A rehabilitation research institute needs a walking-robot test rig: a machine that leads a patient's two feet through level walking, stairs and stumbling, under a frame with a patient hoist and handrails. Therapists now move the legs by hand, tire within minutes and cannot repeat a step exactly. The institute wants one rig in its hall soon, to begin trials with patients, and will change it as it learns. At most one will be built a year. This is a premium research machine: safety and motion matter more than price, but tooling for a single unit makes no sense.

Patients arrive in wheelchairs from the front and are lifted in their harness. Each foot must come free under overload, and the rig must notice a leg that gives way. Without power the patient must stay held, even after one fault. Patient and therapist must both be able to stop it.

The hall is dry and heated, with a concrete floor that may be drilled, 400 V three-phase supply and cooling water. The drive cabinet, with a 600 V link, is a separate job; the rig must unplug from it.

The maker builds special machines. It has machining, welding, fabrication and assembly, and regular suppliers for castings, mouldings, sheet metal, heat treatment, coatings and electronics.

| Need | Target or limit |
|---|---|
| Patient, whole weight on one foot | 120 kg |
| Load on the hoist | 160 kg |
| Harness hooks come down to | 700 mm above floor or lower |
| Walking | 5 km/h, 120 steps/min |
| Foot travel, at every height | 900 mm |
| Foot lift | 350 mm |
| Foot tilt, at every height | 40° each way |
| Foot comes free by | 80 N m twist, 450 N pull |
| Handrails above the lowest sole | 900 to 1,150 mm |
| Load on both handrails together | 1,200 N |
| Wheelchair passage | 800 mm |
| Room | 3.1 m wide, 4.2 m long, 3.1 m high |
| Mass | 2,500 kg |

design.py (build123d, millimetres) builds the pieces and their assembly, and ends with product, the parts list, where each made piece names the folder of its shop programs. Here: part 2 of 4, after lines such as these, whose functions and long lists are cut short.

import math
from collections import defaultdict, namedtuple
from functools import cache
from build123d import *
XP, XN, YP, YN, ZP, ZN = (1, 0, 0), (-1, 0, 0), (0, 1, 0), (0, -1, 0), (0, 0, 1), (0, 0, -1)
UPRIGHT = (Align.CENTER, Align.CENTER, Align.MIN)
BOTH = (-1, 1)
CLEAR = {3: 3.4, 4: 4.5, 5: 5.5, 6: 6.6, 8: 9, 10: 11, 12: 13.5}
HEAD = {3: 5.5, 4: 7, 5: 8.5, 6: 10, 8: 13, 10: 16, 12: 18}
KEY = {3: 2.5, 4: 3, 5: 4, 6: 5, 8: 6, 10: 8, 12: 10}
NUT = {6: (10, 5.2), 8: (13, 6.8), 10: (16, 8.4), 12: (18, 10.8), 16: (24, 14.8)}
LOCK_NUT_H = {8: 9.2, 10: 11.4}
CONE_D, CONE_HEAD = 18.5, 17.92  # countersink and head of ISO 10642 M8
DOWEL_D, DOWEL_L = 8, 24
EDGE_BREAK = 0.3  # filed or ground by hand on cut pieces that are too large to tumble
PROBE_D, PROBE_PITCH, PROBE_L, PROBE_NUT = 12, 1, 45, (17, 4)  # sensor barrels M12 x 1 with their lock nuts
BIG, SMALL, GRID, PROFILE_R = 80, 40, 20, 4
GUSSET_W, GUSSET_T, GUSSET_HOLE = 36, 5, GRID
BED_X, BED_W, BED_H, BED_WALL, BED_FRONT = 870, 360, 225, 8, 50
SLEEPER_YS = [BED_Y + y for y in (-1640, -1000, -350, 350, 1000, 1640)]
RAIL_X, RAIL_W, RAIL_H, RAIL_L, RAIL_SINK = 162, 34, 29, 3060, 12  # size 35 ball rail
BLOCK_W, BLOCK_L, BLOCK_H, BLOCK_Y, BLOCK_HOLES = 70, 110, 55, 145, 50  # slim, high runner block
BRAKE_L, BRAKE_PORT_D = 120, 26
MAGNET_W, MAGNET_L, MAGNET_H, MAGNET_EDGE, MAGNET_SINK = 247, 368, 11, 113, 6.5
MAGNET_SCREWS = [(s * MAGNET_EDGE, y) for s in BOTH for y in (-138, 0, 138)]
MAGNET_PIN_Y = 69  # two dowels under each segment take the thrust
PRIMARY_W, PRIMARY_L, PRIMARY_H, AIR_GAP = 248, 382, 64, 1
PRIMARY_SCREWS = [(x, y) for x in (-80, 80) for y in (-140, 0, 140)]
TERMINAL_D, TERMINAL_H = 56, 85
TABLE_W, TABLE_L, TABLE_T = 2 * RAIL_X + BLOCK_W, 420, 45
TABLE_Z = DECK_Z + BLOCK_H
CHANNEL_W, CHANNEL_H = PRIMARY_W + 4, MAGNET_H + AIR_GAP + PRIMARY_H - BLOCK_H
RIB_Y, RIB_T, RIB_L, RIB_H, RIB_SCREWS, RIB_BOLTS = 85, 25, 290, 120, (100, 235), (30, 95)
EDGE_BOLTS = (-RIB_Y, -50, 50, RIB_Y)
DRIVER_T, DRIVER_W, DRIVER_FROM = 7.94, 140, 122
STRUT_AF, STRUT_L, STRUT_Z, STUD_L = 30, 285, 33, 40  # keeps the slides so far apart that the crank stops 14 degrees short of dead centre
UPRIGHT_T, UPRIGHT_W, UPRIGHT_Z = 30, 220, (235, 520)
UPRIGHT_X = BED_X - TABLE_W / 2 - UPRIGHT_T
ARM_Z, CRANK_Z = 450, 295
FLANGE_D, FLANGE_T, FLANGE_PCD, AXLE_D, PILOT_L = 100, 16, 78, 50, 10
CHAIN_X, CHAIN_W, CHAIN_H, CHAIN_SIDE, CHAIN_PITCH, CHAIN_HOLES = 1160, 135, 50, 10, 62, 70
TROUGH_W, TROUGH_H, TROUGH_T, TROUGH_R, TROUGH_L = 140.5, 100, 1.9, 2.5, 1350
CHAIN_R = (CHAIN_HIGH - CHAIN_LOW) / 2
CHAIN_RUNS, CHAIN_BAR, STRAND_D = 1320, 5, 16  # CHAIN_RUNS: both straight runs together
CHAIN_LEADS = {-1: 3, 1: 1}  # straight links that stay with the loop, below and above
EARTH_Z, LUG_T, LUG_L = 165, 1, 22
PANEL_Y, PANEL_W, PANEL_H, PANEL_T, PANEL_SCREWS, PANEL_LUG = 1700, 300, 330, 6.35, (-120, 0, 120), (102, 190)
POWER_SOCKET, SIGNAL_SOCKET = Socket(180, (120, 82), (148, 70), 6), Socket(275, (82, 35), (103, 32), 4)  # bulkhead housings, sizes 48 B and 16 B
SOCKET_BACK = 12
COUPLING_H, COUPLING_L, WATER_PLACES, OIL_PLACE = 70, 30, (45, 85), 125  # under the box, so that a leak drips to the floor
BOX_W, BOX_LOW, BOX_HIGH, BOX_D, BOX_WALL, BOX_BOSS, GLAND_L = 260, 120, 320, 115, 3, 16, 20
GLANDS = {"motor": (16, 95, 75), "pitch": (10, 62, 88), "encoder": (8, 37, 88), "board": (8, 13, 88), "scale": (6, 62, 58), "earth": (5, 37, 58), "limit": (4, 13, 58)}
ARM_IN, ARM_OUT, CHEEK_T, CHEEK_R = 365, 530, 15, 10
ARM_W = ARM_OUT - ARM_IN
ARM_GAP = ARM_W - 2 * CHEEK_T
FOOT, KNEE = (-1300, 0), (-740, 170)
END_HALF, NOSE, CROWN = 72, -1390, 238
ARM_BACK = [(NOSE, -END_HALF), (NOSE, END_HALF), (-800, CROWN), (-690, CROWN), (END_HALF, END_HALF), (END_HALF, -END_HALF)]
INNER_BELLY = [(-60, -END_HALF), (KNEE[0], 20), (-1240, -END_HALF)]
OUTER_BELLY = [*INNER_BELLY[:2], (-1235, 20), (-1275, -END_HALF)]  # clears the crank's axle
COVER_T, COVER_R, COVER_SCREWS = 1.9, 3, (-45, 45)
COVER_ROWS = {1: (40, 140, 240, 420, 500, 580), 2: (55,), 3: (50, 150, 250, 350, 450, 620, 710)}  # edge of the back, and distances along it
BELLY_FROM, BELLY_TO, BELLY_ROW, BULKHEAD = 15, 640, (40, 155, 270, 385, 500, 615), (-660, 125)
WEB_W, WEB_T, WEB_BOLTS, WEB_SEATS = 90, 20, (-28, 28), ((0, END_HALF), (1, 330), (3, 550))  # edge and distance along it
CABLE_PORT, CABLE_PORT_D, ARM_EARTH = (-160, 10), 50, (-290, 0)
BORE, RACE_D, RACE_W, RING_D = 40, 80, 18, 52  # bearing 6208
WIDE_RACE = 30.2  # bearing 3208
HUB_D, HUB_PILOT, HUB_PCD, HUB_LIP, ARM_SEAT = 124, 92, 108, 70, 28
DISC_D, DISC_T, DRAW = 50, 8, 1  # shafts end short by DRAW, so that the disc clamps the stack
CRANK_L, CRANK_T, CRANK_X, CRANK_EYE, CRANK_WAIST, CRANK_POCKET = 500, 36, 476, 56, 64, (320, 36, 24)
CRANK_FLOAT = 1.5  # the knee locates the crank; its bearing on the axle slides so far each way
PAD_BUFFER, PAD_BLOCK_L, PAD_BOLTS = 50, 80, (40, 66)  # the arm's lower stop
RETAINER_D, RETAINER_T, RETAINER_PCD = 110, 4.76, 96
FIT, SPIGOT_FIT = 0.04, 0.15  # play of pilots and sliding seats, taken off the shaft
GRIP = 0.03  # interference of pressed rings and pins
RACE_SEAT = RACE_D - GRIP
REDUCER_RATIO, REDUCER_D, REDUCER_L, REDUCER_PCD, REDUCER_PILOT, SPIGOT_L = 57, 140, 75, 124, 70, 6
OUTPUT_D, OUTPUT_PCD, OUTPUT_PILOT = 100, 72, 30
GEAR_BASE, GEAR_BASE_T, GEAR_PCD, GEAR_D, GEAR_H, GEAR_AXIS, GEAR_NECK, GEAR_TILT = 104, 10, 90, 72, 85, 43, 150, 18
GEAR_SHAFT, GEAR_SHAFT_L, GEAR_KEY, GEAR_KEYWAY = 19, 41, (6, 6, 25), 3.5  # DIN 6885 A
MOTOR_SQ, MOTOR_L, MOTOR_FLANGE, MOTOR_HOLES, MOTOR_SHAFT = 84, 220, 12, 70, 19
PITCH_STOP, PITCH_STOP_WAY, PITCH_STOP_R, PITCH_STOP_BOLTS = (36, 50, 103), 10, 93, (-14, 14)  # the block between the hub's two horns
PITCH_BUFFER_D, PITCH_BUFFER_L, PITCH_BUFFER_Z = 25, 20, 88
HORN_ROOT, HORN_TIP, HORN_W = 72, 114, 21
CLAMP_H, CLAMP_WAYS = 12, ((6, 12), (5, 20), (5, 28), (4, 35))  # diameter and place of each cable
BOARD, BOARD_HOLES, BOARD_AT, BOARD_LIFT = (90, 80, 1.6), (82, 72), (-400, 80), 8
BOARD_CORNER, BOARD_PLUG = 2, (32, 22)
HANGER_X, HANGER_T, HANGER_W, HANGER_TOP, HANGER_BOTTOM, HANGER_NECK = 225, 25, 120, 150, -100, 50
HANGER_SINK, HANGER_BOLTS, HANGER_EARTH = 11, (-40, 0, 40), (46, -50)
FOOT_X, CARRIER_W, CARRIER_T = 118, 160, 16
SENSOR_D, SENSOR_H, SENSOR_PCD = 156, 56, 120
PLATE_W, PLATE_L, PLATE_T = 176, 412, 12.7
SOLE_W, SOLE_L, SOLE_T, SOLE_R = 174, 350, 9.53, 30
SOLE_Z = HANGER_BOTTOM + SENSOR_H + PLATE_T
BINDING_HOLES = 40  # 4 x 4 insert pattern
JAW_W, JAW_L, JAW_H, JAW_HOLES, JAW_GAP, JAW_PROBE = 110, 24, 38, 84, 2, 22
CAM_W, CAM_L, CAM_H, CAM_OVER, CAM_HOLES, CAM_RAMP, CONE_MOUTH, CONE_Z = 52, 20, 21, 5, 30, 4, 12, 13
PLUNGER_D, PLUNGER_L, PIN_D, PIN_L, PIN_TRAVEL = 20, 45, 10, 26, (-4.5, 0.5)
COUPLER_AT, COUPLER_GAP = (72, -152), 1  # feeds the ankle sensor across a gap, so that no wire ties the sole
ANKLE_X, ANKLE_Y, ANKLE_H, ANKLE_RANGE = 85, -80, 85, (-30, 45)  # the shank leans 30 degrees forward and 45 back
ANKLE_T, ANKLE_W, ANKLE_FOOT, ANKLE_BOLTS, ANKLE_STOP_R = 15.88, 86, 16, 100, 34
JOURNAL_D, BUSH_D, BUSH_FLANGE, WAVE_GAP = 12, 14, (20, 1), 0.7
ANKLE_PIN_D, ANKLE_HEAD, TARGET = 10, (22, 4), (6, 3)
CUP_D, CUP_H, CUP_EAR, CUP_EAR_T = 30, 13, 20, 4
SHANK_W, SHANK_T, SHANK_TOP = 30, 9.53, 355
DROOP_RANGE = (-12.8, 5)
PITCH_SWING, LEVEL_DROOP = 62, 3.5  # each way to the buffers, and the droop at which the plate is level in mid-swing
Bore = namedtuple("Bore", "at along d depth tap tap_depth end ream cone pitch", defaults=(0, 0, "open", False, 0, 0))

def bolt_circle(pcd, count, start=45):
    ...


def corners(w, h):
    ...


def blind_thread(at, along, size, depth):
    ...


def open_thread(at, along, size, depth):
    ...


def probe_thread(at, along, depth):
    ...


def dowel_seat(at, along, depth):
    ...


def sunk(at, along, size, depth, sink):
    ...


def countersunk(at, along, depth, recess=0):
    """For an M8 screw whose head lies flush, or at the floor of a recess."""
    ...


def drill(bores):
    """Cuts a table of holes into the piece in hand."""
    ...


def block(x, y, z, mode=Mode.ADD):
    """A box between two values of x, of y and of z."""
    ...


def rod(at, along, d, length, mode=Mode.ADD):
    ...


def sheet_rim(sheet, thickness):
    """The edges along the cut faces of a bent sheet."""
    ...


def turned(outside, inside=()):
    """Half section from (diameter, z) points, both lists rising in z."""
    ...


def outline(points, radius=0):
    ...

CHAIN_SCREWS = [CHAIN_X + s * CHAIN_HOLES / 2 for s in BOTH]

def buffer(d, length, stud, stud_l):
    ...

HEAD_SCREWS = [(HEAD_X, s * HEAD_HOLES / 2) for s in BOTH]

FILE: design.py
def make_magnet_segment():
    with BuildPart() as segment:
        Box(MAGNET_W, MAGNET_L - 0.4, MAGNET_H, align=UPRIGHT)
        drill([b for x, y in MAGNET_SCREWS for b in sunk((x, y, MAGNET_H), ZN, 6, MAGNET_H, MAGNET_SINK)])
        drill([Bore((x, y, 0), ZP, DOWEL_D + FIT, MAGNET_H) for x, y in corners(2 * MAGNET_EDGE, 2 * MAGNET_PIN_Y)])
    return segment.part


def make_motor_primary():
    with BuildPart() as primary:
        Box(PRIMARY_W, PRIMARY_L, PRIMARY_H, align=UPRIGHT)
        chamfer(primary.edges().filter_by(Axis.Z), 5)
        rod((0, 0, PRIMARY_H), ZP, TERMINAL_D, TERMINAL_H)  # power and water connections
        drill([Bore((x, y, PRIMARY_H), ZN, 8, 14) for x, y in PRIMARY_SCREWS])
    return primary.part


def make_chain_trough():
    with BuildPart() as trough:
        with BuildSketch(Plane.XZ):
            RectangleRounded(TROUGH_W, 2 * TROUGH_H + 20, TROUGH_R + TROUGH_T, align=(Align.CENTER, Align.MIN))
            with Locations((0, TROUGH_T)):
                RectangleRounded(TROUGH_W - 2 * TROUGH_T, 2 * TROUGH_H, TROUGH_R, align=(Align.CENTER, Align.MIN), mode=Mode.SUBTRACT)
            Rectangle(TROUGH_W, TROUGH_H, align=(Align.CENTER, Align.MIN), mode=Mode.INTERSECT)
        extrude(amount=TROUGH_L / 2, both=True)
        chamfer(sheet_rim(trough, TROUGH_T), EDGE_BREAK)
        drill([Bore((x, y, 0), ZP, CLEAR[6], TROUGH_T) for x, y in TROUGH_HOLES])
    return trough.part


def chain_lead(level):
    return (CHAIN_LEADS[level] + 0.5) * CHAIN_PITCH


def make_chain_loop():
    """The bend of an energy chain, about its centre and bulging toward x; z runs across it."""
    half, count = CHAIN_H / 2, round(math.pi * CHAIN_R / CHAIN_PITCH)
    links = [Rot(Z=180 * k / count) * Pos(0, -CHAIN_R) for k in range(count + 1)]
    links += [Pos(-(k + 1) * CHAIN_PITCH, s * CHAIN_R) * Rot(Z=90 + 90 * s) for s in BOTH for k in range(CHAIN_LEADS[s])]
    with BuildPart() as loop:
        with BuildSketch(Plane.XY.offset(CHAIN_W / 2), Plane.XY.offset(CHAIN_SIDE - CHAIN_W / 2)):
            Circle(CHAIN_R + half)
            Circle(CHAIN_R - half, mode=Mode.SUBTRACT)
            Rectangle(2 * CHAIN_R, 4 * CHAIN_R, align=(Align.MAX, Align.CENTER), mode=Mode.SUBTRACT)
            for s in BOTH:
                with Locations((0, s * CHAIN_R)):
                    Rectangle(chain_lead(s), CHAIN_H, align=(Align.MAX, Align.CENTER))
        extrude(amount=-CHAIN_SIDE)
        chamfer([e for k in (0, -1) for e in loop.edges().group_by(Axis.Z)[k] if abs(e.length - CHAIN_H) > 0.01], 2)
        with Locations(*links):
            Cylinder(7, CHAIN_W, mode=Mode.SUBTRACT)  # hollow pivots
            with Locations(*[(0, s * (half - CHAIN_BAR / 2 - 1)) for s in BOTH]):
                Box(30, CHAIN_BAR, CHAIN_W - CHAIN_SIDE)  # cross bars
    return loop.part


def make_chain_end():
    with BuildPart() as end:
        Box(CHAIN_W, CHAIN_H, CHAIN_H, align=UPRIGHT)
        chamfer(end.edges().filter_by(Axis.Y), 2)
        block((CHAIN_SIDE - CHAIN_W / 2, CHAIN_W / 2 - CHAIN_SIDE), (-CHAIN_H, CHAIN_H), (CHAIN_BAR, CHAIN_H), Mode.SUBTRACT)
        drill([Bore((s * CHAIN_HOLES / 2, 0, 0), ZP, CLEAR[6], CHAIN_BAR) for s in BOTH])
    return end.part


# ---------------------------------------------------------------- Slides
TROUGH_HOLES = corners(CHAIN_HOLES, SLEEPER_YS[2] - SLEEPER_YS[0])
BLOCK_PLACES = corners(2 * RAIL_X, 2 * BLOCK_Y)
BLOCK_SCREWS = [(x + a, y + b) for x, y in BLOCK_PLACES for a, b in corners(BLOCK_HOLES, BLOCK_HOLES)]
BRAKE_SCREWS = {s: [(s * RAIL_X + a, b) for a, b in corners(BLOCK_HOLES, BLOCK_HOLES)] for s in BOTH}
TABLE_RIB_SCREWS = [(x - TABLE_W / 2, s * RIB_Y) for x in RIB_SCREWS for s in BOTH]
TABLE_BORES = [Bore((x, y, 0), ZP, CLEAR[8], TABLE_T) for x, y in BLOCK_SCREWS + BRAKE_SCREWS[-1] + BRAKE_SCREWS[1]]
TABLE_BORES += [Bore((s * RAIL_X, 0, 0), ZP, BRAKE_PORT_D, TABLE_T) for s in BOTH]
TABLE_BORES += [Bore((x, y, CHANNEL_H), ZP, CLEAR[8], TABLE_T - CHANNEL_H) for x, y in PRIMARY_SCREWS]
TABLE_BORES += [Bore((0, 0, CHANNEL_H), ZP, TERMINAL_D + 4, TABLE_T - CHANNEL_H)]
TABLE_JIG_BORES = [blind_thread((-TABLE_W / 2, y, TABLE_T / 2), XP, 10, 24) for y in EDGE_BOLTS]
TABLE_JIG_BORES += [blind_thread((0, s * TABLE_L / 2, STRUT_Z), (0, -s, 0), 12, STUD_L / 2 + 3) for s in BOTH]
TABLE_JIG_BORES += [b for x, y in TABLE_RIB_SCREWS for b in countersunk((x, y, CHANNEL_H), ZP, TABLE_T - CHANNEL_H)]


def table_outline():
    with BuildSketch() as shape:
        RectangleRounded(TABLE_W, TABLE_L, 5)
    return shape.sketch


def make_slide_table():
    with BuildPart() as table:
        extrude(table_outline(), TABLE_T)
        Box(CHANNEL_W, TABLE_L, CHANNEL_H, align=UPRIGHT, mode=Mode.SUBTRACT)
        drill(TABLE_BORES + TABLE_JIG_BORES)
    return table.part


STRUT_BORES = [blind_thread((0, 0, 0), ZP, 12, STUD_L / 2 + 3), blind_thread((0, 0, STRUT_L), ZN, 8, 12)]


def make_buffer_strut():
    with BuildPart() as strut:
        with BuildSketch():
            RegularPolygon(STRUT_AF / 2, 6, major_radius=False)
        extrude(amount=STRUT_L)
        drill(STRUT_BORES)
    return strut.part


RIB_BORES = [blind_thread((x, 0, 0), YP, 8, 24) for x in RIB_SCREWS] + [blind_thread((0, y, 0), XP, 10, 24) for y in RIB_BOLTS]


def rib_outline():
    return outline([(0, 0), (RIB_L, 0), (RIB_L, 30), (50, RIB_H), (0, RIB_H)], 3)


def make_slide_rib():
    with BuildPart() as rib:
        extrude(rib_outline(), RIB_T / 2, both=True)
        drill(RIB_BORES)
    return rib.part


# The upright's origin is the table's underside; both slides use it, each with its own axle seat
UPRIGHT_SINK = 11
UPRIGHT_BOLTS = [(y, TABLE_T / 2) for y in EDGE_BOLTS] + [(s * RIB_Y, TABLE_T + z) for s in BOTH for z in RIB_BOLTS]
AXLE_SEATS = [(0, z - TABLE_Z) for z in (ARM_Z, CRANK_Z)]
FLANGE_BOLTS = bolt_circle(FLANGE_PCD, 4)
UPRIGHT_BORES = [b for x, y in UPRIGHT_BOLTS for b in sunk((x, y, UPRIGHT_T), ZN, 10, UPRIGHT_T, UPRIGHT_SINK)]
UPRIGHT_BORES += [open_thread((x, y + z, UPRIGHT_T), ZN, 10, UPRIGHT_T) for _, z in AXLE_SEATS for x, y in FLANGE_BOLTS]
UPRIGHT_BORES += [Bore((x, y, UPRIGHT_T), ZN, AXLE_D, UPRIGHT_T, ream=True) for x, y in AXLE_SEATS]


def upright_outline():
    low, high = (z - TABLE_Z for z in UPRIGHT_Z)
    flank = [(FLANGE_D / 2, low), (UPRIGHT_W / 2, 0), (UPRIGHT_W / 2, high)]
    return outline(flank + [(-x, y) for x, y in flank[::-1]], 10)


def make_axle_upright():
    with BuildPart() as upright:
        extrude(upright_outline(), UPRIGHT_T)
        drill(UPRIGHT_BORES)
    return upright.part


DRIVER_BORES = [open_thread((x - BED_X, 0, DRIVER_T), ZN, 6, DRIVER_T) for x in CHAIN_SCREWS]


def make_chain_driver():
    end = CHAIN_X - BED_X + CHAIN_W / 2
    flank = [(DRIVER_FROM, -DRIVER_W / 2), (TABLE_W / 2, -DRIVER_W / 2), (end - CHAIN_W, -30), (end, -30)]
    with BuildPart() as driver:
        extrude(outline(flank + [(x, -y) for x, y in flank[::-1]], 5), DRIVER_T)
        drill(DRIVER_BORES + [Bore((x, y, 0), ZP, d, DRIVER_T) for d, points in ((CLEAR[8], BRAKE_SCREWS[1]), (CLEAR[6], HEAD_SCREWS), (BRAKE_PORT_D, [(RAIL_X, 0)])) for x, y in points])
    return driver.part


def socket_screws(socket):
    return [(x, y + socket.height) for x, y in corners(*socket.holes)]


WATER_PORTS, OIL_PORTS = [(s * x, COUPLING_H) for s in BOTH for x in WATER_PLACES], [(s * OIL_PLACE, COUPLING_H) for s in BOTH]
BOX_SCREWS = [(x, y + (BOX_LOW + BOX_HIGH) / 2) for x, y in corners(BOX_W - BOX_BOSS, BOX_HIGH - BOX_LOW - BOX_BOSS)]
PANEL_BORES = [open_thread((x, y, PANEL_T), ZN, socket.screw, PANEL_T) for socket in (POWER_SOCKET, SIGNAL_SOCKET) for x, y in socket_screws(socket)]
PANEL_BORES += [open_thread((s * PANEL_LUG[0], PANEL_LUG[1], PANEL_T), ZN, 6, PANEL_T) for s in BOTH]


def make_connector_panel():
    with BuildPart() as panel:
        with BuildSketch():
            RectangleRounded(PANEL_W, PANEL_H, 8, align=(Align.CENTER, Align.MIN))
            for socket in (POWER_SOCKET, SIGNAL_SOCKET):
                with Locations((0, socket.height)):
                    RectangleRounded(*socket.cut, 3, mode=Mode.SUBTRACT)
            for ports, size in ((WATER_PORTS, 16), (OIL_PORTS, 12)):
                with Locations(*ports):
                    Circle((size + 0.5) / 2, mode=Mode.SUBTRACT)
        extrude(amount=PANEL_T)
        chamfer(panel.faces().filter_by(Plane.XY).edges(), EDGE_BREAK)
        drill(PANEL_BORES + [Bore((x, SMALL / 2, 0), ZP, CLEAR[8], PANEL_T) for x in PANEL_SCREWS] + [Bore((x, y, 0), ZP, CLEAR[6], PANEL_T) for x, y in BOX_SCREWS])
    return panel.part


def bulkhead(socket):
    (w, h), flange = socket.cut, [span + 2.6 * socket.screw for span in socket.holes]
    with BuildPart() as housing:
        Box(*flange, GUSSET_T, align=UPRIGHT)
        Box(w + 4, h + 6, 29, align=UPRIGHT)
        block((4 - w / 2, w / 2 - 4), (2 - h / 2, h / 2 - 2), (-SOCKET_BACK, 0))
        block((4 - w / 2, w / 2 - 4), (1 - h / 2, h / 2 - 1), (12, 29), Mode.SUBTRACT)
        block((-8, 8), (h / 2 - 5, h / 2 - 1), (12, 29))  # coding key
        drill([Bore((x, y, 0), ZP, CLEAR[socket.screw], GUSSET_T) for x, y in corners(*socket.holes)])
    return housing.part


def make_bulkhead_socket():
    return bulkhead(POWER_SOCKET)


def make_signal_socket():
    return bulkhead(SIGNAL_SOCKET)


def make_terminal_box():
    """Its sealed rim lies on the back of the panel, z = 0; all cables leave it downward."""
    with BuildPart() as box:
        block((-BOX_W / 2, BOX_W / 2), (BOX_LOW, BOX_HIGH), (-BOX_D, 0))
        fillet(box.edges().filter_by(Axis.Z), 5)
        block((BOX_WALL - BOX_W / 2, BOX_W / 2 - BOX_WALL), (BOX_LOW + BOX_BOSS, BOX_HIGH - BOX_BOSS), (BOX_WALL - BOX_D, 0), Mode.SUBTRACT)
        block((BOX_BOSS - BOX_W / 2, BOX_W / 2 - BOX_BOSS), (BOX_LOW + BOX_WALL, BOX_HIGH - BOX_WALL), (BOX_WALL - BOX_D, 0), Mode.SUBTRACT)
        ways = [Bore((s * x, BOX_LOW - GLAND_L, -depth), YP, d, GLAND_L + BOX_WALL) for d, x, depth in GLANDS.values() for s in BOTH]
        for way in ways:
            rod(way.at, YP, way.d + 12, GLAND_L)
        drill(ways + [Bore((x, y, 0), ZN, 6, 16) for x, y in BOX_SCREWS])
    return box.part


def coupling(size, nose, bore):
    with BuildPart() as port:
        revolve(turned([(size - 1, -COUPLING_L), (size, 0.5 - COUPLING_L), (size, 0), (nose, 0), (nose, 28), (nose - 2, 29)], [(bore, -COUPLING_L), (bore, 29)]), Axis.Z)
        with BuildSketch():
            RegularPolygon(NUT[size][0] / 2, 6, major_radius=False)
            Circle(size / 2, mode=Mode.SUBTRACT)
        extrude(amount=8)
    return port.part


def make_hose_coupling():
    return coupling(16, 20, 7)


def make_oil_coupling():
    return coupling(12, 14, 3)


def make_earth_lug():
    with BuildPart() as lug:
        Cylinder(6, LUG_T, align=UPRIGHT)
        block((0, LUG_L), (-3, 3), (0, LUG_T))
        block((LUG_L / 2, LUG_L), (-3, 3), (0, 6))
        Hole(3.2)
    return lug.part


# ---------------------------------------------------------------- Turned pieces: (diameter, z), with lead-in chamfers
END_THREAD = 28


def axle_shape(shoulder, seat, d):
    """From the flange's face, z = 0, into the lane."""
    end = shoulder + seat
    return [(AXLE_D - FIT - 2, -PILOT_L), (AXLE_D - FIT, 1 - PILOT_L), (AXLE_D - FIT, 0), (FLANGE_D - 1, 0), (FLANGE_D, 0.5), (FLANGE_D, FLANGE_T - 0.5), (FLANGE_D - 1, FLANGE_T),
            (AXLE_D + 6, FLANGE_T), (AXLE_D, FLANGE_T + 3), (AXLE_D, shoulder), (d, shoulder), (d, end - 1), (d - 2, end)]


ARM_STACK = ARM_W - 2 * (ARM_SEAT - RACE_W)
ARM_AXLE = axle_shape(UPRIGHT_X - ARM_OUT + ARM_SEAT - RACE_W, ARM_STACK - DRAW, BORE)
CRANK_AXLE = axle_shape(UPRIGHT_X - CRANK_X - WIDE_RACE - CRANK_FLOAT, WIDE_RACE + 2 * CRANK_FLOAT, BORE - FIT)
FLANGE_BORES = [Bore((x, y, 0), ZP, CLEAR[10], FLANGE_T) for x, y in FLANGE_BOLTS]


def end_thread(shape, end=-1):
    return blind_thread((0, 0, shape[end][1]), ZN if end else ZP, 12, END_THREAD)


def make_arm_axle():
    with BuildPart() as axle:
        revolve(turned(ARM_AXLE), Axis.Z)
        drill(FLANGE_BORES + [end_thread(ARM_AXLE)])
    return axle.part


def make_crank_axle():
    with BuildPart() as axle:
        revolve(turned(CRANK_AXLE), Axis.Z)
        drill(FLANGE_BORES + [end_thread(CRANK_AXLE)])
    return axle.part


# The knee pin runs from the outer cheek's outside, z = 0, to the inner cheek's
KNEE_COLLAR = ARM_OUT - CRANK_X - WIDE_RACE
KNEE_PIN = [(BORE - FIT - 2, DRAW), (BORE - FIT, DRAW + 1), (BORE - FIT, CHEEK_T), (AXLE_D, CHEEK_T), (AXLE_D, KNEE_COLLAR), (BORE, KNEE_COLLAR), (BORE, ARM_OUT - CRANK_X),
            (BORE - FIT, ARM_OUT - CRANK_X + 1), (BORE - FIT, ARM_W - DRAW - 1), (BORE - FIT - 2, ARM_W - DRAW)]


def make_knee_pin():
    with BuildPart() as pin:
        revolve(turned(KNEE_PIN), Axis.Z)
        drill([end_thread(KNEE_PIN), end_thread(KNEE_PIN, 0)])
    return pin.part


def hub_bore(length, seat):
    return [(RACE_SEAT + 2, 0), (RACE_SEAT, 1), (RACE_SEAT, seat), (HUB_LIP, seat), (HUB_LIP, length - seat), (RACE_SEAT, length - seat), (RACE_SEAT, length - 1), (RACE_SEAT + 2, length)]


HUB_SPIGOT = [(HUB_PILOT - SPIGOT_FIT - 2, 0), (HUB_PILOT - SPIGOT_FIT, 1), (HUB_PILOT - SPIGOT_FIT, CHEEK_T), (HUB_D - 1, CHEEK_T), (HUB_D, CHEEK_T + 0.5)]
ARM_HUB = HUB_SPIGOT + [(d, ARM_W - z) for d, z in HUB_SPIGOT[::-1]], hub_bore(ARM_W, ARM_SEAT)
HUB_SCREWS = bolt_circle(HUB_PCD, 6, 0)
ARM_HUB_BORES = [blind_thread((x, y, z), way, 8, 18) for z, way in ((CHEEK_T, ZP), (ARM_W - CHEEK_T, ZN)) for x, y in HUB_SCREWS]


def make_arm_hub():
    with BuildPart() as hub:
        revolve(turned(*ARM_HUB), Axis.Z)
        drill(ARM_HUB_BORES)
    return hub.part


def ring_shape(d, bore, length):
    return [(d - 1, 0), (d, 0.5), (d, length - 0.5), (d - 1, length)], [(bore + 1, 0), (bore, 0.5), (bore, length - 0.5), (bore + 1, length)]


SLEEVE_BORE = BORE + 0.2
ARM_SLEEVE, KNEE_SLEEVE = (ring_shape(AXLE_D, SLEEVE_BORE, length) for length in (ARM_W - 2 * ARM_SEAT, CRANK_X - ARM_IN - CHEEK_T))
END_DISC = ring_shape(DISC_D, CLEAR[12], DISC_T)


def ring(shape):
    with BuildPart() as piece:
        revolve(turned(*shape), Axis.Z)
    return piece.part


def make_arm_sleeve():
    return ring(ARM_SLEEVE)


def make_knee_sleeve():
    return ring(KNEE_SLEEVE)


def make_end_disc():
    return ring(END_DISC)


def raceway(width, play=0):
    return [(RING_D + play, width / 2 - 5), (RING_D - 5 + play, width / 2 - 2), (RING_D - 5 + play, width / 2 + 2), (RING_D + play, width / 2 + 5)]


def make_inner_ring(width=RACE_W):
    outside, inside = ring_shape(RING_D, BORE, width)
    return ring((outside[:2] + raceway(width) + outside[2:], inside))


def make_outer_ring(width=RACE_W):
    """With its balls and seals."""
    return ring((ring_shape(RACE_D, 0, width)[0], [(68, 0), (68, 0.5), (RING_D + 0.06, 0.5), *raceway(width, 0.06), (RING_D + 0.06, width - 0.5), (68, width - 0.5), (68, width)]))


# ---------------------------------------------------------------- Arm and crank: x along the arm, y up, z across
def edge_seat(points, edge, distance):
    """A place on an edge of the cheeks, with x along it and y pointing out of the arm."""
    start, end = Vector(points[edge]), Vector(points[edge + 1])
    way = (end - start).normalized()
    return Location(Plane(start + way * distance, x_dir=way, z_dir=ZP))


def flat(place, x=0, y=0):
    return tuple((place * Pos(x, y)).position)[:2]


def linkage(droop):
    """The crank's pivot along the bed from the arm's pivot, and the crank's slope."""
    y, z = flat(Rot(Z=droop), *KNEE)
    slope = math.asin((ARM_Z + z - CRANK_Z) / CRANK_L)
    return y - CRANK_L * math.cos(slope), math.degrees(slope)


def pad_seat():
    """The foot of the lower stop's buffer, with x pointing away from the crank's axle, which it meets at the end of the range."""
    axle, before = (Vector(flat(Rot(Z=-droop), linkage(droop)[0], CRANK_Z - ARM_Z)) for droop in (DROOP_RANGE[1], DROOP_RANGE[1] - 1))
    way = (axle - before).normalized()
    return Location(Plane(axle + way * (AXLE_D / 2 + PAD_BUFFER), x_dir=way, z_dir=ZP))


BACK_WEBS = [edge_seat(ARM_BACK, *web) for web in WEB_SEATS]
WEBS = BACK_WEBS + [Pos(BULKHEAD) * Rot(Z=90)]
COVER_SEATS = [edge_seat(ARM_BACK, edge, distance) for edge, row in COVER_ROWS.items() for distance in row]
BELLY_SEAT, CLAMP_SEAT = edge_seat(INNER_BELLY, 0, 0), Pos(FOOT[0], -END_HALF) * Rot(Z=180)
CHEEK_MIDDLE = (ARM_W - CHEEK_T) / 2
GEAR_SEAT, PITCH_STOP_SEAT = Pos(FOOT) * Rot(Z=GEAR_TILT), Pos(FOOT) * Rot(Z=PITCH_STOP_WAY) * Pos(PITCH_STOP_R, 0)
REDUCER_HOLES, GEAR_HOLES = bolt_circle(REDUCER_PCD, 8, 22.5), bolt_circle(GEAR_PCD, 4)
CHEEK_WEB_BOLTS = [flat(seat, x, -WEB_T / 2) for seat in WEBS for x in WEB_BOLTS]
REDUCER_SCREWS = [flat(Pos(FOOT), x, y) for x, y in REDUCER_HOLES]
PITCH_STOP_SCREWS = [flat(PITCH_STOP_SEAT, 0, y) for y in PITCH_STOP_BOLTS]
BOARD_SCREWS = [flat(Pos(BOARD_AT), x, y) for x, y in corners(*BOARD_HOLES)]


def through(points, d, thick, **kind):
    return [Bore((x, y, thick / 2), ZN, d, thick, **kind) for x, y in points]


def tapped(points, size, thick):
    return [open_thread((x, y, thick / 2), ZN, size, thick) for x, y in points]


def edge_thread(seat, size, depth):
    return blind_thread((*flat(seat), 0), tuple(-seat.y_axis.direction), size, depth)


CHEEK_BORES = through(HUB_SCREWS + CHEEK_WEB_BOLTS, CLEAR[8], CHEEK_T) + through([(0, 0)], HUB_PILOT, CHEEK_T, ream=True) + through([KNEE], BORE, CHEEK_T, ream=True)
INNER_CHEEK_BORES = CHEEK_BORES + through(REDUCER_SCREWS, CLEAR[8], CHEEK_T) + through([FOOT], REDUCER_PILOT, CHEEK_T, ream=True) + through(PITCH_STOP_SCREWS, CLEAR[10], CHEEK_T)
INNER_CHEEK_BORES += tapped(BOARD_SCREWS, 3, CHEEK_T) + tapped([ARM_EARTH] + [flat(GEAR_SEAT, x, y) for x, y in GEAR_HOLES], 6, CHEEK_T)
OUTER_CHEEK_BORES = CHEEK_BORES + through([CABLE_PORT], CABLE_PORT_D, CHEEK_T) + tapped([flat(pad_seat(), x) for x in PAD_BOLTS], 12, CHEEK_T)
OUTER_EDGE_BORES = [edge_thread(seat, 6, 16) for seat in COVER_SEATS + [BELLY_SEAT * Pos(x, 0) for x in BELLY_ROW]]
INNER_EDGE_BORES = OUTER_EDGE_BORES + [edge_thread(CLAMP_SEAT, 5, 15)]


def cheek_outline(belly):
    return outline((ARM_BACK + belly)[::-1], CHEEK_R)


def make_inner_cheek():
    with BuildPart() as cheek:
        extrude(cheek_outline(INNER_BELLY), CHEEK_T / 2, both=True)
        drill(INNER_CHEEK_BORES + INNER_EDGE_BORES)
    return cheek.part


def make_outer_cheek():
    with BuildPart() as cheek:
        extrude(cheek_outline(OUTER_BELLY), CHEEK_T / 2, both=True)
        drill(OUTER_CHEEK_BORES + OUTER_EDGE_BORES)
    return cheek.part


WEB_BORES = [blind_thread((x, -WEB_T / 2, s * ARM_GAP / 2), (0, 0, -s), 8, 18) for x in WEB_BOLTS for s in BOTH] + [blind_thread((0, 0, z), YN, 5, 13) for z in COVER_SCREWS]


def make_arm_web():
    with BuildPart() as web:
        Box(WEB_W, WEB_T, ARM_GAP, align=(Align.CENTER, Align.MAX, Align.CENTER))
        drill(WEB_BORES)
    return web.part


def make_arm_cover():
    with BuildPart() as cover:
        with BuildSketch():
            with BuildLine():
                FilletPolyline(*ARM_BACK, radius=COVER_R)
                offset(amount=COVER_T, side=Side.LEFT)
            make_face()
        extrude(amount=ARM_W / 2, both=True)
        chamfer(sheet_rim(cover, COVER_T), EDGE_BREAK)
        drill([Bore((*flat(seat), z), tuple(seat.y_axis.direction), CLEAR[5], COVER_T) for seat in BACK_WEBS for z in COVER_SCREWS])
        drill([Bore((*flat(seat), s * CHEEK_MIDDLE), tuple(seat.y_axis.direction), CLEAR[6], COVER_T) for seat in COVER_SEATS for s in BOTH])
    return cover.part


def make_belly_plate():
    with BuildPart() as plate:
        with BuildSketch():
            with Locations(((BELLY_FROM + BELLY_TO) / 2, 0)):
                RectangleRounded(BELLY_TO - BELLY_FROM, ARM_W, 3)
            with Locations(*[(x, s * CHEEK_MIDDLE) for x in BELLY_ROW for s in BOTH]):
                Circle(CLEAR[6] / 2, mode=Mode.SUBTRACT)
        extrude(amount=COVER_T)
        chamfer([edge for face in plate.faces().filter_by(Plane.XY) for edge in face.outer_wire().edges()], EDGE_BREAK)
    return plate.part


def make_cable_clamp():
    with BuildPart() as clamp:
        block((-8, 8), (-CLAMP_H, 0), (-7, CLAMP_WAYS[-1][1] + 6))
        chamfer(clamp.edges().filter_by(Axis.Y), 2)
        drill([Bore((0, 0, 0), YN, CLEAR[5], CLAMP_H)] + [Bore((-8, -CLAMP_H / 2, z), XP, d, 16) for d, z in CLAMP_WAYS])
    return clamp.part


def make_grommet():
    d, half = CABLE_PORT_D, CHEEK_T / 2
    return ring(([(d, -half - 2), (d + 3, -half), (d, -half), (d, half), (d + 8, half), (d + 6, half + 2)], [(d - 6, -half - 2), (d - 10, -half), (d - 10, half), (d - 6, half + 2)]))


PAD_BORES = [blind_thread((0, 0, 0), XP, 10, 19)] + through([(x, 0) for x in PAD_BOLTS], CLEAR[12], PAD_BUFFER)


def make_pad_block():
    with BuildPart() as seat:
        Box(PAD_BLOCK_L, PAD_BUFFER, PAD_BUFFER, align=(Align.MIN, Align.CENTER, Align.CENTER))
        drill(PAD_BORES)
    return seat.part


def make_arm_buffer():
    return buffer(PAD_BUFFER - 2, PAD_BUFFER, 10, 16)


CRANK_EYES = ((0, 0), (CRANK_L, 0))
RETAINER_SCREWS = bolt_circle(RETAINER_PCD, 4)
CRANK_BORES = [b for x, y in CRANK_EYES for b in (Bore((x, y, CRANK_T), ZN, HUB_LIP, CRANK_T), Bore((x, y, CRANK_T), ZN, RACE_SEAT, WIDE_RACE, end="flat", ream=True))]
CRANK_BORES += [blind_thread((x + a, b, CRANK_T), ZN, 6, 14) for x, _ in CRANK_EYES for a, b in RETAINER_SCREWS]


def crank_outline():
    with BuildSketch() as shape:
        with Locations(*CRANK_EYES):
            Circle(CRANK_EYE)
        Rectangle(CRANK_L, CRANK_WAIST, align=(Align.MIN, Align.CENTER))
        fillet([v for v in shape.vertices() if abs(abs(v.Y) - CRANK_WAIST / 2) < 0.01], 40)
    return shape.sketch


def crank_pocket():
    with BuildSketch(Plane.XY.offset(CRANK_T)) as pocket:
        with Locations((CRANK_L / 2, 0)):
            SlotOverall(*CRANK_POCKET[:2])
    return pocket.sketch


def make_crank():
    with BuildPart() as crank:
        extrude(crank_outline(), CRANK_T)
        extrude(crank_pocket(), -CRANK_POCKET[2], mode=Mode.SUBTRACT)
        drill(CRANK_BORES)
    return crank.part


def make_bearing_retainer():
    with BuildPart() as retainer:
        with BuildSketch():
            Circle(RETAINER_D / 2)
            Circle(HUB_LIP / 2, mode=Mode.SUBTRACT)
            with Locations(*RETAINER_SCREWS):
                Circle(CLEAR[6] / 2, mode=Mode.SUBTRACT)
        extrude(amount=RETAINER_T)
    return retainer.part


# ---------------------------------------------------------------- Pitch drive
# The reducer's pieces run from the inner cheek's lane side, z = 0, toward the foot
OUTPUT_SCREWS, OUTPUT_PINS = bolt_circle(OUTPUT_PCD, 6, 30), bolt_circle(OUTPUT_PCD, 2, 0)
KEY_Z = GEAR_KEY[2] / 2 + 2 - GEAR_SHAFT_L
SPIGOT = [(REDUCER_PILOT - FIT - 2, -SPIGOT_L), (REDUCER_PILOT - FIT, 1 - SPIGOT_L), (REDUCER_PILOT - FIT, 0)]


def make_reducer_case():
    outside = SPIGOT + [(REDUCER_D - 1, 0), (REDUCER_D, 0.5), (REDUCER_D, 58), (REDUCER_D - 12, REDUCER_L - 5)]
    inside = [(32.06, -SPIGOT_L), (32.06, 12), (46, 12), (46, 40), (OUTPUT_D + 10, 40), (OUTPUT_D + 10, 56), (OUTPUT_D + 0.06, 56), (OUTPUT_D + 0.06, REDUCER_L - 5)]
    with BuildPart() as case:
        revolve(turned(outside, inside), Axis.Z)
        drill([Bore((x, y, 0), ZP, 8, 18) for x, y in REDUCER_HOLES])
    return case.part


def make_reducer_output():
    with BuildPart() as output:
        revolve(turned([(OUTPUT_D + 8, 40.1), (OUTPUT_D + 8, 55.9), (OUTPUT_D, 55.9), (OUTPUT_D, REDUCER_L), (OUTPUT_PILOT - SPIGOT_FIT, REDUCER_L),
                        (OUTPUT_PILOT - SPIGOT_FIT, REDUCER_L + SPIGOT_L - 1), (OUTPUT_PILOT - SPIGOT_FIT - 2, REDUCER_L + SPIGOT_L)]), Axis.Z)
        drill([Bore((x, y, REDUCER_L), ZN, 10, 19) for x, y in OUTPUT_SCREWS] + [Bore((x, y, REDUCER_L), ZN, DOWEL_D + FIT, 12) for x, y in OUTPUT_PINS])
    return output.part


def make_reducer_input():
    with BuildPart() as shaft:
        revolve(turned([(32, -4), (32, 12.1), (44, 12.1), (44, 39.9)]), Axis.Z)
        rod((0, 0, -4), ZP, GEAR_SHAFT + FIT, 32, Mode.SUBTRACT)
        block((0, GEAR_SHAFT / 2 - GEAR_KEYWAY + GEAR_KEY[1] + 0.2), (-GEAR_KEY[0] / 2, GEAR_KEY[0] / 2), (-4, 28), Mode.SUBTRACT)
    return shaft.part


def make_gearbox_key():
    with BuildPart() as key:
        with BuildSketch():
            SlotOverall(GEAR_KEY[2], GEAR_KEY[0])
        extrude(amount=GEAR_KEY[1])
    return key.part


# The bevel gearbox stands on the inner cheek's inside, z = 0, with its motor along x
MOTOR_SCREWS = corners(MOTOR_HOLES, MOTOR_HOLES)


def make_gearbox_case():
    with BuildPart() as case:
        revolve(turned(SPIGOT + [(GEAR_BASE, 0), (GEAR_BASE, GEAR_BASE_T), (GEAR_D, GEAR_BASE_T), (GEAR_D, GEAR_H - 4), (GEAR_D - 8, GEAR_H)]), Axis.Z)
        rod((0, 0, GEAR_AXIS), XP, 50, GEAR_NECK)
        block((GEAR_NECK - 16, GEAR_NECK), (-MOTOR_SQ / 2, MOTOR_SQ / 2), (GEAR_AXIS - MOTOR_SQ / 2, GEAR_AXIS + MOTOR_SQ / 2))
        rod((0, 0, 20), ZP, 52, 46, Mode.SUBTRACT)
        rod((0, 0, -SPIGOT_L), ZP, 25.06, GEAR_H, Mode.SUBTRACT)
        rod((0, 0, GEAR_AXIS), XP, 32.06, GEAR_NECK, Mode.SUBTRACT)
        rod((GEAR_NECK - 70, 0, GEAR_AXIS), XP, 42, 30, Mode.SUBTRACT)
        rod((GEAR_NECK, 0, GEAR_AXIS), XN, 60, 4, Mode.SUBTRACT)  # motor pilot
        drill([Bore((x, y, 0), ZP, CLEAR[6], GEAR_BASE_T) for x, y in GEAR_HOLES] + [Bore((GEAR_NECK, y, GEAR_AXIS + z), XN, 6, 16) for y, z in MOTOR_SCREWS])
    return case.part


def make_gearbox_output():
    with BuildPart() as output:
        revolve(turned([(GEAR_SHAFT - 2, -GEAR_SHAFT_L), (GEAR_SHAFT, 1 - GEAR_SHAFT_L), (GEAR_SHAFT, -SPIGOT_L), (25, -SPIGOT_L), (25, 20.1), (50, 20.1), (50, 65.9), (25, 65.9), (25, 77)]), Axis.Z)
        with BuildSketch(Plane((GEAR_SHAFT / 2, 0, KEY_Z), x_dir=ZP, z_dir=XP)):
            SlotOverall(GEAR_KEY[2], GEAR_KEY[0])
        extrude(amount=-GEAR_KEYWAY, mode=Mode.SUBTRACT)
    return output.part


def make_gearbox_input():
    """From the motor flange, z = 0, down into the case."""
    with BuildPart() as pinion:
        revolve(turned([(32, 26 - GEAR_NECK), (32, -69.9), (40, -69.9), (40, -40.1), (32, -40.1), (32, -6)]), Axis.Z)
        rod((0, 0, -6), ZN, MOTOR_SHAFT, 36, Mode.SUBTRACT)
    return pinion.part


PLUG_Y = 22


def make_pitch_motor():
    """Stator with brake and encoder housings behind it, and two plugs."""
    with BuildPart() as motor:
        Box(MOTOR_SQ, MOTOR_SQ, MOTOR_FLANGE, align=UPRIGHT)
        revolve(turned([(60 - FIT, -3), (60 - FIT, 1), (MOTOR_SQ - 2, 1), (MOTOR_SQ - 2, 158), (MOTOR_SQ - 4, 159), (MOTOR_SQ - 4, 192), (MOTOR_SQ - 8, 194), (MOTOR_SQ - 8, MOTOR_L)]), Axis.Z)
        for s in BOTH:
            rod((0, s * PLUG_Y, MOTOR_L), ZP, 26, 18)
        rod((0, 0, -3), ZP, MOTOR_SHAFT + 0.06, 210, Mode.SUBTRACT)
        rod((0, 0, 22), ZP, 48, 130, Mode.SUBTRACT)
        rod((0, 0, 168), ZP, 62, 10, Mode.SUBTRACT)
        drill([Bore((x, y, 0), ZP, CLEAR[6], MOTOR_FLANGE) for x, y in MOTOR_SCREWS])
    return motor.part


def make_pitch_rotor():
    """Shaft, magnets and brake disc."""
    with BuildPart() as rotor:
        rod((0, 0, -40), ZP, MOTOR_SHAFT, 245)
        rod((0, 0, 22.1), ZP, 47, 129.8)
        rod((0, 0, 169), ZP, 60, 8)
    return rotor.part


PITCH_STOP_BORES = [blind_thread((0, y, 0), ZP, 10, 28) for y in PITCH_STOP_BOLTS] + [blind_thread((0, s * PITCH_STOP[1] / 2, PITCH_BUFFER_Z), (0, -s, 0), 6, 14) for s in BOTH]

def make_pitch_stop():
    with BuildPart() as stop:
        Box(*PITCH_STOP, align=UPRIGHT)
        drill(PITCH_STOP_BORES)
    return stop.part


def make_pitch_buffer():
    return buffer(PITCH_BUFFER_D, PITCH_BUFFER_L, 6, 12)


def make_foot_board():
    with BuildPart() as board:
        with BuildSketch():
            RectangleRounded(*BOARD[:2], BOARD_CORNER)
            with Locations(*corners(*BOARD_HOLES)):
                Circle(1.6, mode=Mode.SUBTRACT)
        extrude(amount=BOARD[2])
    return board.part


def make_board_spacer():
    with BuildPart() as spacer:
        Cylinder(3, BOARD_LIFT, align=UPRIGHT)
        Hole(1.6)
    return spacer.part


# ---------------------------------------------------------------- Foot
HUB_X = HANGER_X + HANGER_T
FOOT_HUB_T = ARM_IN - REDUCER_L - HUB_X
FOOT_HUB_BORES = through([(0, 0)], OUTPUT_PILOT, FOOT_HUB_T, ream=True) + through(OUTPUT_SCREWS, CLEAR[10], FOOT_HUB_T)
FOOT_HUB_PINS = [dowel_seat((x, y, FOOT_HUB_T / 2), ZN, FOOT_HUB_T) for x, y in OUTPUT_PINS]


def foot_hub_outline():
    """At each end of the swing a horn lies flat on its buffer."""
    face, middle = PITCH_STOP[1] / 2 + PITCH_BUFFER_L, Rot(Z=PITCH_STOP_WAY + LEVEL_DROOP)
    horn = [flat(Rot(Z=PITCH_SWING), x, y) for x, y in ((HORN_ROOT, face), (HORN_TIP, face), (HORN_TIP, face + HORN_W))]
    flank = [(OUTPUT_D / 2 + 2, 22), *horn, (-OUTPUT_D / 2 - 2, 22)]
    return outline([flat(middle, x, y) for x, y in flank + [(x, -y) for x, y in flank[::-1]]], 9)


def make_foot_hub():
    with BuildPart() as hub:
        extrude(foot_hub_outline(), FOOT_HUB_T / 2, both=True)
        drill(FOOT_HUB_BORES + FOOT_HUB_PINS)
    return hub.part


HANGER_BORES = [b for x, y in OUTPUT_SCREWS for b in sunk((x, y, HANGER_T / 2), ZN, 10, HANGER_T, HANGER_SINK)]
HANGER_BORES += tapped([(s * HANGER_EARTH[0], HANGER_EARTH[1]) for s in BOTH], 6, HANGER_T)
HANGER_JIG_BORES = [blind_thread((x, HANGER_BOTTOM, 0), YP, 10, 28) for x in HANGER_BOLTS] + through(OUTPUT_PINS, DOWEL_D + GRIP, HANGER_T, ream=True)


def hanger_outline():
    flank = [(HANGER_W / 2, HANGER_BOTTOM), (HANGER_W / 2, HANGER_NECK), (HANGER_NECK / 2, HANGER_TOP)]
    return outline(flank + [(-x, y) for x, y in flank[::-1]], 5)


def make_foot_hanger():
    with BuildPart() as hanger:
        extrude(hanger_outline(), HANGER_T / 2, both=True)
        drill(HANGER_BORES + HANGER_JIG_BORES)
    return hanger.part


SENSOR_SCREWS = bolt_circle(SENSOR_PCD, 4)
CARRIER_BOLTS = [(HANGER_X + HANGER_T / 2 - FOOT_X, y) for y in HANGER_BOLTS]
CARRIER_BORES = through(SENSOR_SCREWS, CLEAR[8], CARRIER_T) + through(CARRIER_BOLTS, CLEAR[10], CARRIER_T) + through([(0, 0)], BORE, CARRIER_T, ream=True)


def carrier_outline():
    flank = [(-CARRIER_W / 2, -40), (-40, -CARRIER_W / 2), (40, -CARRIER_W / 2), (HUB_X - FOOT_X, -HANGER_W / 2)]
    return outline(flank + [(x, -y) for x, y in flank[::-1]], 5)


def make_sensor_carrier():
    with BuildPart() as carrier:
        extrude(carrier_outline(), CARRIER_T / 2, both=True)
        drill(CARRIER_BORES)
    return carrier.part


def make_force_sensor():
    with BuildPart() as sensor:
        revolve(turned([(BORE - 2, -5), (BORE - FIT, -4), (BORE - FIT, 0), (SENSOR_D, 0), (SENSOR_D, 38), (SENSOR_D - 12, 38), (SENSOR_D - 12, 40), (SENSOR_D - 6, 40), (SENSOR_D - 6, SENSOR_H),
                        (BORE - FIT, SENSOR_H), (BORE - FIT, SENSOR_H + 4), (BORE - 2, SENSOR_H + 5)]), Axis.Z)
        rod((0, 0, 20), YP, 18, SENSOR_D / 2 + 15)  # socket
        drill([Bore((x, y, z), way, 8, 18) for x, y in SENSOR_SCREWS for z, way in ((0, ZP), (SENSOR_H, ZN))])
    return sensor.part


CAM_Y = SOLE_L / 2 + CAM_OVER
JAW_Y = CAM_Y + JAW_GAP + JAW_L / 2
PLATE_SINK = 8.5
PLATE_BORES = [b for x, y in SENSOR_SCREWS for b in sunk((x, y, PLATE_T / 2), ZN, 8, PLATE_T, PLATE_SINK)] + through([(0, 0)], BORE, PLATE_T, ream=True)
PLATE_BORES += tapped(corners(JAW_HOLES, 2 * JAW_Y), 6, PLATE_T)
PLATE_BORES += [probe_thread((s * COUPLER_AT[0], COUPLER_AT[1], PLATE_T / 2), ZN, PLATE_T) for s in BOTH]  # one for each hand


def plate_outline():
    with BuildSketch() as shape:
        RectangleRounded(PLATE_W, PLATE_L, 15)
    return shape.sketch


def make_footplate():
    with BuildPart() as plate:
        extrude(plate_outline(), PLATE_T / 2, both=True)
        drill(PLATE_BORES)
    return plate.part


CAM_SCREW = (CAM_L + CAM_OVER) / 2
CAM_SCREWS = corners(CAM_HOLES, 2 * (CAM_Y - CAM_SCREW))
ANKLE_SCREWS = [(ANKLE_X - ANKLE_T / 2, ANKLE_Y + s * ANKLE_BOLTS / 2) for s in BOTH]
SOLE_BORES = tapped(corners(BINDING_HOLES, BINDING_HOLES) + CAM_SCREWS + ANKLE_SCREWS, 6, SOLE_T) + [probe_thread((*COUPLER_AT, SOLE_T / 2), ZN, SOLE_T)]


def make_sole_plate():
    """Turned over, it serves the other foot."""
    with BuildPart() as sole:
        with BuildSketch():
            RectangleRounded(SOLE_W, SOLE_L, SOLE_R)
        extrude(amount=SOLE_T / 2, both=True)
        chamfer(sole.faces().filter_by(Plane.XY).edges(), EDGE_BREAK)
        drill(SOLE_BORES)
    return sole.part


CAM_BORES = [Bore((s * CAM_HOLES / 2, CAM_H, -CAM_SCREW), YN, CLEAR[6], CAM_H) for s in BOTH] + [Bore((0, CONE_Z, 0), ZN, 4, 8, end="point", cone=CONE_MOUTH)]


def make_release_cam():
    """Its face, z = 0, looks at the jaw; the ramp under the cone pushes the pin back as the sole steps in."""
    with BuildPart() as cam:
        with BuildSketch(Plane.YZ):
            Polygon((0, -CAM_L), (CAM_H, -CAM_L), (CAM_H, 0), (CAM_RAMP, 0), (0, -CAM_RAMP), align=None)
        extrude(amount=CAM_W / 2, both=True)
        drill(CAM_BORES)
    return cam.part


PLUNGER_Z = SOLE_T + CONE_Z
JAW_BORES = [open_thread((JAW_L / 2, 0, PLUNGER_Z), XN, PLUNGER_D, JAW_L), probe_thread((JAW_L / 2, JAW_PROBE, PLUNGER_Z), XN, JAW_L)]
JAW_BORES += [Bore((0, s * JAW_HOLES / 2, JAW_H), ZN, CLEAR[6], JAW_H) for s in BOTH]


def make_release_jaw():
    with BuildPart() as jaw:
        Box(JAW_L, JAW_W, JAW_H, align=UPRIGHT)
        drill(JAW_BORES)
    return jaw.part


PIN_OUT = JAW_GAP + CONE_MOUTH / 2 - PIN_D / 2 * (math.sqrt(2) - 1)


def make_release_plunger():
    """Its mouth is z = 0; screwing it in or out sets the release force."""
    with BuildPart() as body:
        revolve(turned([(PLUNGER_D - 2, -PLUNGER_L), (PLUNGER_D, 1 - PLUNGER_L), (PLUNGER_D, -1), (PLUNGER_D - 2, 0)]), Axis.Z)
        rod((0, 0, 0), ZN, PIN_D + 0.06, PIN_L - PIN_OUT - PIN_TRAVEL[0], Mode.SUBTRACT)
        with BuildSketch(Plane.XY.offset(-PLUNGER_L)):
            RegularPolygon(KEY[12] / 2, 6, major_radius=False)
        extrude(amount=8, mode=Mode.SUBTRACT)
    return body.part


def make_release_pin():
    with BuildPart() as pin:
        with Locations((0, 0, PIN_OUT - PIN_D / 2)):
            Sphere(PIN_D / 2)
        rod((0, 0, PIN_OUT - PIN_L), ZP, PIN_D, PIN_L - PIN_D / 2)
    return pin.part


def make_probe(wall):
    """A sensor barrel with its face at z = 0, and its lock nut behind a wall so thick."""
    with BuildPart() as probe:
        rod((0, 0, 0), ZN, PROBE_D, PROBE_L)
        with BuildSketch(Plane.XY.offset(-wall)):
            RegularPolygon(PROBE_NUT[0] / 2, 6, major_radius=False)
        extrude(amount=-PROBE_NUT[1])
    return probe.part


def ankle_stop(lean):
    """Where a pin stands that the bar's edge meets at this lean."""
    return flat(Rot(Z=lean), -math.copysign((SHANK_W + DOWEL_D) / 2, lean), math.sqrt(ANKLE_STOP_R ** 2 - ((SHANK_W + DOWEL_D) / 2) ** 2))


ANKLE_STOPS = [ankle_stop(lean) for lean in ANKLE_RANGE]
ANKLE_BORES = through([(0, 0)], ANKLE_PIN_D, ANKLE_T, ream=True) + [dowel_seat((x, y, ANKLE_T / 2), ZN, ANKLE_T) for x, y in ANKLE_STOPS]
ANKLE_FOOT_BORES = [Bore((s * ANKLE_BOLTS / 2, ANKLE_FOOT - ANKLE_H, 0), YN, CLEAR[6], ANKLE_FOOT) for s in BOTH]


def ankle_outline():
    toe, top = ANKLE_BOLTS / 2 + 10, ANKLE_FOOT - ANKLE_H
    flank = [(toe, -ANKLE_H), (toe, top), (ANKLE_W / 2 - 4, top), (25, top + 14), (25, -25), (ANKLE_W / 2, -7), (ANKLE_W / 2, 27)]
    return outline(flank + [(-x, y) for x, y in flank[::-1]], 3)


def make_ankle_bracket():
    with BuildPart() as bracket:
        extrude(ankle_outline(), ANKLE_T / 2, both=True)
        drill(ANKLE_BORES + ANKLE_FOOT_BORES)
    return bracket.part


# The ankle's pin runs from the bracket's face, z = 0, through bush and wave washer
JOURNAL_L = BUSH_FLANGE[1] + SHANK_T + WAVE_GAP
PIN_TOP = JOURNAL_L + ANKLE_HEAD[1]
ANKLE_PIN = [(ANKLE_PIN_D + GRIP - 1, -15), (ANKLE_PIN_D + GRIP, -14), (ANKLE_PIN_D + GRIP, 0), (JOURNAL_D - FIT, 0), (JOURNAL_D - FIT, JOURNAL_L),
             (ANKLE_HEAD[0], JOURNAL_L), (ANKLE_HEAD[0], PIN_TOP - 0.5), (ANKLE_HEAD[0] - 1, PIN_TOP)]
TARGET_SEAT = Bore((0, 0, PIN_TOP), ZN, TARGET[0] + 0.1, TARGET[1], end="flat")


def make_ankle_pin():
    with BuildPart() as pin:
        revolve(turned(ANKLE_PIN), Axis.Z)
        drill([TARGET_SEAT])
    return pin.part


def make_ankle_bush():
    (flange, thick), length = BUSH_FLANGE, 10
    return ring(([(flange, 0), (flange, thick), (BUSH_D, thick), (BUSH_D, length)], [(JOURNAL_D, 0), (JOURNAL_D, length)]))


def make_ankle_magnet():
    with BuildPart() as magnet:
        Cylinder(TARGET[0] / 2, TARGET[1], align=UPRIGHT)
    return magnet.part


def make_ankle_sensor():
    """A cup over the pin's head, with an ear on each side."""
    with BuildPart() as cup:
        Cylinder(CUP_D / 2, CUP_H, align=UPRIGHT)
        chamfer(cup.edges().group_by(Axis.Z)[-1], 1)
        with BuildSketch():
            SlotCenterToCenter(2 * CUP_EAR, 10, rotation=90)
        extrude(amount=CUP_EAR_T)
        rod((0, 0, 0), ZP, CUP_D - 4, WAVE_GAP + ANKLE_HEAD[1] + 1.5, Mode.SUBTRACT)
        drill([Bore((0, s * CUP_EAR, 0), ZP, CLEAR[4], CUP_EAR_T) for s in BOTH])
    return cup.part


def make_shoe_binding():
    """Tray, heel loop, high back and two straps; the heel points to -y."""
    half, heel = 62, -85
    with BuildPart() as binding:
        block((-half, half), (heel, 120), (0, 5))
        for s in BOTH:
            block((s * (half - 6), s * half), (heel, 90), (0, 30))
            block((s * (half - 6), s * half), (heel, heel + 50), (0, 75))
        with BuildSketch(Plane.XY.offset(50)):
            with Locations((0, heel)):
                Circle(half)
                Circle(half - 6, mode=Mode.SUBTRACT)
                Rectangle(2 * half, half, align=(Align.CENTER, Align.MIN), mode=Mode.SUBTRACT)
        extrude(amount=105)
        with BuildSketch(Plane.XZ):
            Polygon((-half, 0), (half, 0), (half, 80), (half - 20, 155), (20 - half, 155), (-half, 80), align=None)
        extrude(amount=200, both=True, mode=Mode.INTERSECT)
        for y, rise, width in ((-35, 70, 45), (85, 25, 30)):
            with BuildSketch(Plane.XZ.offset(-y)):
                with Locations((0, rise)):
                    Ellipse(half - 1, 45)
                    Ellipse(half - 5, 41, mode=Mode.SUBTRACT)
                    Rectangle(2 * half, half, align=(Align.CENTER, Align.MAX), mode=Mode.SUBTRACT)
            extrude(amount=width)
        drill([Bore((x, y, 0), ZP, CLEAR[6], 5) for x, y in corners(BINDING_HOLES, BINDING_HOLES)])
    return binding.part


SHANK_L = SHANK_TOP - SOLE_Z - SOLE_T - ANKLE_H
CUFF_Z = SHANK_L - SHANK_W / 2
SHANK_BORES = tapped([(0, CUFF_Z)], 5, SHANK_T) + tapped([(0, s * CUP_EAR) for s in BOTH], 4, SHANK_T) + through([(0, 0)], BUSH_D - GRIP, SHANK_T, ream=True)


def make_shank_bar():
    """Its origin is the ankle's axis."""
    low = -CUP_EAR - 10
    with BuildPart() as bar:
        with BuildSketch():
            with Locations((0, (SHANK_L + low) / 2)):
                SlotOverall(SHANK_L - low, SHANK_W, rotation=90)
        extrude(amount=SHANK_T / 2, both=True)
        chamfer(bar.faces().filter_by(Plane.XY).edges(), EDGE_BREAK)
        drill(SHANK_BORES)
    return bar.part


def make_calf_cuff():
    """A padded loop that hangs from its tab, toward -x."""
    with BuildPart() as cuff:
        with BuildSketch(Plane.XZ) as loop:
            Polygon((-2, 30), (-72, -140), (-2, -155), align=None)
            fillet(loop.vertices(), 14)
            offset(amount=-11, mode=Mode.SUBTRACT)
            with Locations((0, 12)):
                Rectangle(5, 70, align=Align.MAX)
        extrude(amount=25, both=True)
        rod((0, 0, 0), XN, CLEAR[5], 5, Mode.SUBTRACT)
    return cuff.part


# ---------------------------------------------------------------- Standard parts
def make_screw(d, length):
    """ISO 4762"""
    with BuildPart() as screw:
        revolve(turned([(d - 1, -length), (d, 0.5 - length), (d, 0), (HEAD[d], 0), (HEAD[d], 0.9 * d), (0.9 * HEAD[d], d)]), Axis.Z)
        with BuildSketch(Plane.XY.offset(d)):
            RegularPolygon(KEY[d] / 2, 6, major_radius=False)
        extrude(amount=-0.55 * d, mode=Mode.SUBTRACT)
    return screw.part


def make_countersunk_screw(length):
    """ISO 10642 M8"""
    with BuildPart() as screw:
        revolve(turned([(7, -length), (8, 0.5 - length), (8, 4 - CONE_HEAD / 2), (CONE_HEAD, 0)]), Axis.Z)
        with BuildSketch():
            RegularPolygon(2.5, 6, major_radius=False)
        extrude(amount=-3, mode=Mode.SUBTRACT)
    return screw.part


def make_button_screw(length):
    """ISO 7380 M6"""
    with BuildPart() as screw:
        revolve(turned([(5, -length), (6, 0.5 - length), (6, 0), (10.5, 0), (10.5, 0.5), (8.4, 2.2), (5, 3.3)]), Axis.Z)
        with BuildSketch(Plane.XY.offset(3.3)):
            RegularPolygon(2, 6, major_radius=False)
        extrude(amount=-2.1, mode=Mode.SUBTRACT)
    return screw.part


def make_nut(d):
    """ISO 4032"""
    with BuildPart() as nut:
        with BuildSketch():
            RegularPolygon(NUT[d][0] / 2, 6, major_radius=False)
            Circle(d / 2, mode=Mode.SUBTRACT)
        extrude(amount=NUT[d][1])
    return nut.part


def make_lock_nut(d):
    """ISO 7040"""
    with BuildPart() as nut:
        add(make_nut(d))
        Cylinder(0.8 * d, LOCK_NUT_H[d], align=UPRIGHT)
        Hole(d / 2)
    return nut.part


WASHER = {6: (6.4, 17, 3), 12: (13, 24, 0.5)}


def make_washer(d):
    """DIN 7349 for M6, DIN 137 for M12"""
    bore, outside, thick = WASHER[d]
    with BuildPart() as washer:
        Cylinder(outside / 2, thick, align=UPRIGHT)
        Hole(bore / 2)
    return washer.part


def make_dowel(d, length):
    """ISO 2338"""
    with BuildPart() as pin:
        Cylinder(d / 2, length, align=UPRIGHT)
        chamfer(pin.edges().filter_by(GeomType.CIRCLE), d / 10)
    return pin.part


def make_threaded_rod(d, length):
    with BuildPart() as stud:
        rod((0, 0, 0), ZN, d, length)
    return stud.part


# ================================================================ Layout, in the order of assembly
# The screws of slides, arms and feet are set with medium thread locker
PLACES, BODIES, ORDER, JOINS, CABLES = defaultdict(list), defaultdict(list), [], [], []
JOINTS, LOOPS, COUPLES, FOLLOWERS, DRIVES, STOPS, TOOLS = [], [], [], [], [], [], []
SIDE_NAME = {1: "right", -1: "left"}


def seat(at, z=ZP, x=None):
    return Location(Plane(at, x_dir=x, z_dir=z))


def back(way):
    return tuple(-v for v in way)


def ahead(at, way, distance):
    return tuple(Vector(at) + Vector(way) * distance)
